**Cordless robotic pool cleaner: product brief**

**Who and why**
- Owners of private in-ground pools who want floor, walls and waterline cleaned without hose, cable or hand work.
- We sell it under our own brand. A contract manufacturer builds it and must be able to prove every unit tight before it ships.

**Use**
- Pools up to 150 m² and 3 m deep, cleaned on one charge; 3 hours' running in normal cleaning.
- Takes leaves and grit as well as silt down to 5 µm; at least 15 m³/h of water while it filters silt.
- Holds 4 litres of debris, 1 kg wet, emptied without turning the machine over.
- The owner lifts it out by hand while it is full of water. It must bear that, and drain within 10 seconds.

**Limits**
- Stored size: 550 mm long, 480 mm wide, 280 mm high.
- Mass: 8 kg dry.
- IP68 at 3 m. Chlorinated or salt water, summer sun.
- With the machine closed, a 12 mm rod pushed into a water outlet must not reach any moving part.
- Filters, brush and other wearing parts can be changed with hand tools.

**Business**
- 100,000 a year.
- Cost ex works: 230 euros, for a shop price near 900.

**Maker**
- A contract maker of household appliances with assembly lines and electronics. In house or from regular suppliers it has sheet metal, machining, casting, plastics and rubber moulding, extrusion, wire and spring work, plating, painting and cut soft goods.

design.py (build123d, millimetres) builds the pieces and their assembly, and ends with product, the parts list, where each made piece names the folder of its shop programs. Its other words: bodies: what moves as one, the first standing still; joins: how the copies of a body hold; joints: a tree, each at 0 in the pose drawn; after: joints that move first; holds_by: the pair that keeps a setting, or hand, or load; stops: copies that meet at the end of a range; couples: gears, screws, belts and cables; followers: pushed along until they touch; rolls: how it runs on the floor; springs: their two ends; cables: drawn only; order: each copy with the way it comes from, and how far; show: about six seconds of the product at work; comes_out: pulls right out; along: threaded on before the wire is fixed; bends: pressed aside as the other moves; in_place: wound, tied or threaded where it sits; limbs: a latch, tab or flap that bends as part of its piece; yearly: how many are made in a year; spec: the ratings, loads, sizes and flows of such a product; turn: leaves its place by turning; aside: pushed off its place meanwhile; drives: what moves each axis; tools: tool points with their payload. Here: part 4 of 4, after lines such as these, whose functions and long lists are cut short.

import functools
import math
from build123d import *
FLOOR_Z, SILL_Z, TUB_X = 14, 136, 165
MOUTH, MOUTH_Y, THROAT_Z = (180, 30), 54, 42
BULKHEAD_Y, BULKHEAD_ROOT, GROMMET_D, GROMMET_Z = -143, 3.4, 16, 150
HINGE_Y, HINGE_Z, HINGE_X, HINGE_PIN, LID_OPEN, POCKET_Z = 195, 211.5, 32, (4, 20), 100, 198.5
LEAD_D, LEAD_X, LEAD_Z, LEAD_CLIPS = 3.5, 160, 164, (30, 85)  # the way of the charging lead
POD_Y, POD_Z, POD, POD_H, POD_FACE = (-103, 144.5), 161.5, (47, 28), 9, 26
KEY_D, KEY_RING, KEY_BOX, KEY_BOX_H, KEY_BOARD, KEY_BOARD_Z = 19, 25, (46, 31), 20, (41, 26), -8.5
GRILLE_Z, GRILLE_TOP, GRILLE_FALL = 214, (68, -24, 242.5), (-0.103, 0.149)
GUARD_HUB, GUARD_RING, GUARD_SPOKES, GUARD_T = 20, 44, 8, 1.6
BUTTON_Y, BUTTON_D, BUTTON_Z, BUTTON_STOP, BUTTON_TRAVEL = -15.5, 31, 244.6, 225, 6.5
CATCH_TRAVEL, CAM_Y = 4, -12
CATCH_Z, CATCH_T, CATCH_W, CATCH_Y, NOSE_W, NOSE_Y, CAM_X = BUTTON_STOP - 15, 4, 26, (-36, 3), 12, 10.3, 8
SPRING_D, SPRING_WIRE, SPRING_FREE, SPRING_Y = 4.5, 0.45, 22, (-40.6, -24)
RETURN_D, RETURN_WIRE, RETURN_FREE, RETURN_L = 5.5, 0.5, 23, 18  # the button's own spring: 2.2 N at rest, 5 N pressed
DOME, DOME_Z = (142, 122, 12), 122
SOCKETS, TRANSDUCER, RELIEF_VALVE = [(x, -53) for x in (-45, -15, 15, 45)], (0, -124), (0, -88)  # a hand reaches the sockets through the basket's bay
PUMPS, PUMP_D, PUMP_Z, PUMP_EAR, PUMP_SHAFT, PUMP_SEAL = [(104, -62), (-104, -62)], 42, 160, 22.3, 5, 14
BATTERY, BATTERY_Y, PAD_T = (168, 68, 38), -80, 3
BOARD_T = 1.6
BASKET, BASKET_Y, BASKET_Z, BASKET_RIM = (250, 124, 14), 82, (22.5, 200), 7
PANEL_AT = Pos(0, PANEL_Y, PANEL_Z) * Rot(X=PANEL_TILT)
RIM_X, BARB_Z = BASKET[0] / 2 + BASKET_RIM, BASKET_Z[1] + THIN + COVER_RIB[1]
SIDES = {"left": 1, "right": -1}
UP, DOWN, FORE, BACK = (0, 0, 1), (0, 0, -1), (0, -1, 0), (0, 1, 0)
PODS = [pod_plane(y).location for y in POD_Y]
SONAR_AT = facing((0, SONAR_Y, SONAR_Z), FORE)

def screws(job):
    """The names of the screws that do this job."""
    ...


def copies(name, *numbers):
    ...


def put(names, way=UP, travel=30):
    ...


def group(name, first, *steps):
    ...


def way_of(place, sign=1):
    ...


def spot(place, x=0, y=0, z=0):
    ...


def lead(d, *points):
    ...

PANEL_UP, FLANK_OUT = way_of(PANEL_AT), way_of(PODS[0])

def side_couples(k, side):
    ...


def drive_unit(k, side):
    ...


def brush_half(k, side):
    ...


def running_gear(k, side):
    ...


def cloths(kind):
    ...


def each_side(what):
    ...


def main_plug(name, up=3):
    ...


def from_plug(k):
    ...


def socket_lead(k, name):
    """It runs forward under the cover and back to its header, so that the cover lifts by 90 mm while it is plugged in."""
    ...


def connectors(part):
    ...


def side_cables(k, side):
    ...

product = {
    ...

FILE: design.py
    "stops": [{"joint": "lid", "at": LID_OPEN, "between": ["Lid-1", "Shell band-1"]},
              {"joint": "release", "at": 0, "between": ["Release button-1", "Deck-1"]}, {"joint": "release", "at": BUTTON_TRAVEL, "between": ["Release button-1", "Catch housing-1"]}],
    "bends": [["Lid spring-1", "Lid-1"]],
    "couples": each_side(side_couples),
    "followers": [{"joint": "catch", "between": ["Catch-1", "Release button-1"], "toward": -1}],
    "springs": [{"copy": "Catch spring-1", "from": ["frame", [0, SPRING_Y[0], CATCH_Z + SPRING_D / 2]], "to": ["catch", [0, SPRING_Y[1], CATCH_Z + SPRING_D / 2]]},
                {"copy": "Button spring-1", "from": ["frame", [0, BUTTON_Y, CATCH_Z]], "to": ["button", [0, BUTTON_Y, CATCH_Z + RETURN_L]]}],
    # The wheels roll on the tracks, and the tracks on the floor
    "rolls": {"along": FORE, "wheels": [[f"{side} {name}", f"Wheel-{2 * k + n}"] for k, side in enumerate(SIDES) for n, name in ((1, "track"), (2, "rear wheel"))], "driven_by": "left track"},
    # Tracks: 15 W at 4000 rpm is 0.036 N m; through 27:1 and 72:17 at 73 % that gives 3 N m at 35 rpm. Pumps: 20 W at 2800 rpm, direct.
    # Water, by estimate: with the clean felt fitted 17 m3/h at 3.4 kPa, a third of it unfiltered by the seams, and each pump takes 0.068 N m;
    # through the mesh alone 23 m3/h at 2 kPa, a fifth by the seams, and 0.064 N m.
    # Flooded it weighs 3 N. Jets and the suction between the skirts press it on with 12 N (30 N without the felt). To climb a wall it needs 7 N at half speed
    # and 11 N at full; with a clogged felt or a basket full of sand it stays on the floor.
    "drives": [
        *({"joint": f"{side} track", "by": [f"Gearmotor-{k + 1}", f"Gearmotor shaft-{k + 1}"], "rated": 3, "peak": 6, "speed": 210, "brake": False} for k, side in enumerate(SIDES)),
        *({"joint": f"{side} impeller", "by": [f"Pump motor-{k + 1}", f"Pump rotor-{k + 1}"], "rated": 0.068, "peak": 0.12, "speed": 16800, "brake": False} for k, side in enumerate(SIDES)),
    ],
    "tools": [{"on": "Basket-1", "at": [0, BASKET_Y, 100], "payload_kg": 1}],
    # Supply rails
    #   VBAT  21.6 V (25.2 V full), from the pack through the main board's 10 A fuse; charged through the flank socket, a switch and a diode at 2.5 A.
    #         The controller closes that switch only while the pack's thermistor reads 0 to 45 C and the box is dry.
    #   VM    VBAT behind the main switch, 4 A rated and 7.4 A peak, to both drive boards. The controller drops it when the power key is pressed,
    #         out of water (the pumps draw no current), on a leak and while charging: that stops all four motors.
    #         There is no emergency stop and no brake.
    #   3V3   from the main board's converter, 0.5 A: controller, inertial and humidity sensors; the key board behind a 0.1 A fuse;
    #         ultrasonic sensors and transducer behind a switch and a 0.5 A fuse. Asleep, the robot draws 0.3 mA from the pack.
    #         Each drive board makes its own 3.3 V, 0.1 A, from VM for its controller and the Hall sensors.
    # Loads
    #   Each track motor (0.9 A, 1.8 A peak) and each pump motor (1.1 A, 1.9 A peak): one three-phase driver of 2.5 A on its side's drive board,
    #   by an eight-core lead with the phases and the Hall sensors. Each drive board: a power lead and a signal lead from the main board.
    #   Key board, front sensor, side sensor and charging socket: one lead each (7, 4, 4 and 2 cores), plugged into its own socket on the box. Transducer: a lead inside the box.
    #   All leads that hang from the box's cover have a loop, and are plugged in while it is held up.
    "cables": [
        lead(4, ((0, BATTERY_Y - BATTERY[1] / 2, 60), FORE), ((0, -140, 76), UP), (main_plug("battery"), BACK)),
        lead(3, ((*TRANSDUCER, DOME_Z - 14), DOWN), ((-11, -119, 101), (-1, 0.5, 0)), ((-42, -104, 101), (-1, 0.6, 0)), ((-52, -88, 101), BACK), ((-34, -78, 102), (1, 0.3, 0.1)), ((-11, -68, 107), (1, 0.3, 0)), (main_plug("data"), DOWN)),
        *each_side(side_cables),
        *(socket_lead(k, name) for k, name in enumerate(("key", "front", "side", "charge"))),
        lead(LEAD_D, from_plug(0), ((-32, -60, 184), (0.7, -0.4, 0.6)), ((-9, -69, 197), (0.7, -0.2, 0.7)), (spot(PANEL_AT, z=-KEY_BOX_H - 7), PANEL_UP), (spot(PANEL_AT, z=KEY_BOARD_Z - BOARD_T - 3), PANEL_UP)),
        lead(LEAD_D, from_plug(1), ((-20, -68, 172), (-0.5, -1, 0)), ((-52, -84, 160), (-0.7, -0.6, -0.4)), ((-52, -106, 152), (0.8, -0.6, 0)), ((-16, -112, 150), (1, -0.3, 0)),
             ((0, BULKHEAD_Y + 8, GROMMET_Z), FORE), ((0, BULKHEAD_Y - 6, GROMMET_Z), FORE), (spot(SONAR_AT, z=-20), FORE)),
        lead(LEAD_D, from_plug(2), ((26, -70, 176), (0.6, -0.8, 0.2)), ((58, -99, 184), (1, -0.6, 0.1)), ((104, -105, 185), (1, 0, 0)), ((133, -104, 172), (0.6, 0, -0.8)), (spot(PODS[0], z=POD_H - 23), FLANK_OUT)),
        lead(LEAD_D, from_plug(3), ((50, -36, 173), (0.4, 1, 0)), ((78, -8, 166), (1, 0.2, -0.1)), ((142, -9, 164), (1, 0, 0)), ((LEAD_X, 9, LEAD_Z), BACK),
             *(((LEAD_X, y, LEAD_Z), BACK) for y in LEAD_CLIPS), ((163, 135, 143), BACK), ((151, 170, 147), (-1, 0.1, 0.2)), ((136, 158, 152), (0, -1, 0.2)), (spot(PODS[1], z=POD_H - 23), FLANK_OUT)),
    ],
    "order": [
        {"put": ["Chassis-1"]}, put("Centre pin-1", (1, 0, 0), 200), put(copies("Suction skirt", 1, 2) + copies("Drain flap", 1, 2, 3, 4), DOWN, 10),
        drive_unit(0, "left"), drive_unit(1, "right"),
        group("box cover", "Box cover-1", put(["Pump motor-1", "Pump rotor-1"], DOWN, 110), put(["Pump motor-2", "Pump rotor-2"], DOWN, 110), put(screws("pumps"), DOWN),
              put(copies("Pump seal", 1, 3), UP, 50), put(copies("Pump seal", 2, 4), UP, 45), put([*connectors("socket"), "Relief valve-1", "Data transducer-1"]),
              put([*copies("Socket nut", 1, 2, 3, 4, 5), "Fitting nut-4"], DOWN)),
        group("motor unit", "Motor box-1", put("Ballast-1", UP, 70), put(screws("ballast"), UP, 70),
              put(copies("Drive board", 1, 2), UP, 70), put(screws("drive boards"), UP, 70), put("Battery pad-1", UP, 70), put("Battery-1", UP, 70),
              put("Battery tray-1", UP, 60), put(screws("tray"), UP, 70), put("Main board-1"), put(screws("main board")),
              *(step for side, s in SIDES.items() for step in (put(f"@{side} drive", (s, 0, 0), 110), put(screws(f"{side} port"), (s, 0, 0), 60))),
              put("Box gasket-1", UP, 10), put("@box cover", UP, 20), put(screws("box cover")), put(copies("Impeller washer", 1, 2)), put(copies("Impeller", 1, 2)),
              put(copies("Impeller nut", 1, 2), UP, 15), put(copies("Duct", 1, 2), UP, 100), put(screws("ducts"), UP, 110)),
        put("@motor unit", UP, 180), put(screws("box feet"), DOWN), put(copies("Upper float", 1, 2), UP, 110), put("Bulkhead-1", UP, 160),
        group("key", "Power key-1", put("Key magnet-1", way_of(PANEL_AT, -1), 10)),
        group("controls", "Control panel-1", put("@key", PANEL_UP, 15), put("Key ring-1", PANEL_UP, 10), *(put(part, way_of(PANEL_AT, -1)) for part in ("Key board-1", screws("key board"))),
              {"put": ["Key potting-1"], "in_place": "poured"}),
        group("deck", "Deck-1", put("@controls", PANEL_UP, 35), put(["Left grille-1", "Right grille-1"], UP, 40), put(screws("grilles"), DOWN), put(copies("Duct seal", 1, 2), DOWN, 40),
              put("Release button-1", DOWN, 50), group("latch", "Catch housing-1", put("Catch-1", UP, 15), put(["Catch spring-1", "Button spring-1"], UP, 15)), put("@latch", DOWN, 40), put(screws("latch"), DOWN)),
        group("top", "Shell band-1", put("Handle grip-1", DOWN, 100), put(screws("grip"), DOWN), put("Lid spring-1", UP, 40), put(screws("lid spring"), UP, 40),
              put(copies("Flank pod", 1, 2), FLANK_OUT, 10), put(["Ultrasonic sensor-2", "Charging socket-1"], FLANK_OUT), put(copies("Fitting nut", 2, 3), way_of(PODS[0], -1), 15),
              put("@deck", UP, 70), put(screws("deck"), DOWN, 40)),
        put("@top", UP, 110), put(screws("handle"), DOWN, 210), put(screws("band"), UP, 90),
        *each_side(brush_half),
        group("nose", "Brush hood-1", put("Handle trim-1", UP, 50), put(screws("trim"), DOWN, 20), put("Bumper-1", FORE, 90), put(screws("bumper"), BACK), put("Sensor bezel-1", FORE), put("Ultrasonic sensor-1", FORE, 50), put("Fitting nut-1", BACK),
              put(copies("Float", 1, 2), BACK, 50), put(copies("Retaining cap", 7, 8), BACK, 10), put(screws("floats"), BACK)),
        # Each fitting goes through its hole and nut plug first. The front sensor's plug passes the bulkhead while the nose stands off, and the slit grommet follows it.
        put("Grommet-1", FORE, 110), put("@nose", FORE, 110),
        {"put": connectors("plug"), "path": [[0, 0, 12], [0, 110, 0], [0, 0, 120]]},  # through the basket's bay
        *each_side(running_gear),
        group("fine filter", "Fine filter frame-1", *cloths("felt")), put("@fine filter", UP, 230),
        group("filter basket", "Basket-1", put("Inlet flap-1", UP, 170), put("Flap bar-1", UP, 170), put(screws("flap"), UP, 170), *cloths("mesh"),
              {"put": ["Basket cover-1"], "turn": {"at": [-RIM_X, BASKET_Y, BASKET_Z[1]], "axis": FORE, "angle": 10}, "path": [[5, 0, 0.9], [0, 0, 40]]}),
        put("@filter basket", UP, 230),
        group("whole lid", "Lid-1", put("Spoiler-1", UP, 25), put(screws("spoiler"), DOWN)),
        {"put": ["@whole lid"], "from": UP, "travel": 80, "aside": {"Catch-1": [0, -CATCH_TRAVEL, 0]}},
        put("Hinge pin-1", (1, 0, 0), 160), put("Hinge pin-2", (-1, 0, 0), 160),
    ],
    "show": [
        {"move": {"left track": 240, "right track": 240, "left impeller": 1800, "right impeller": 1800, "inlet flap": 70}, "seconds": 2.5, "steady": True},
        {"move": {"release": BUTTON_TRAVEL, "inlet flap": 0}, "seconds": 0.4}, {"move": {"lid": LID_OPEN}, "seconds": 1.1},
        {"move": {"basket": 200}, "seconds": 1}, {"move": {"basket": 0}, "seconds": 0.8}, {"move": {"lid": 0}, "seconds": 0.9}, {"move": {"release": 0}, "seconds": 0.3},
    ],
    "spec": {
        "size": [426, 484, 245], "grams": 8000, "volts": 21.6, "watts": 56, "ip": 68, "run_hours": 3,
        "work": [{"drive": "release", "by": "finger", "out": "catch", "travel": CATCH_TRAVEL}],
        "loads": [{"on": "Handle grip-1", "newtons": 230, "way": way} for way in (UP, FORE)],  # lifted out of the pool with 14 litres in it, which drain in 7 s
        "flows": [{"of": "water", "bar": 0.05, "in": [0, MOUTH_Y, FLOOR_Z + 5], "out": [PUMPS[0][0] + (GUARD_HUB + GUARD_RING) / 4, PUMPS[0][1], GRILLE_Z], "open": {"inlet flap": 70}}],
    },
}
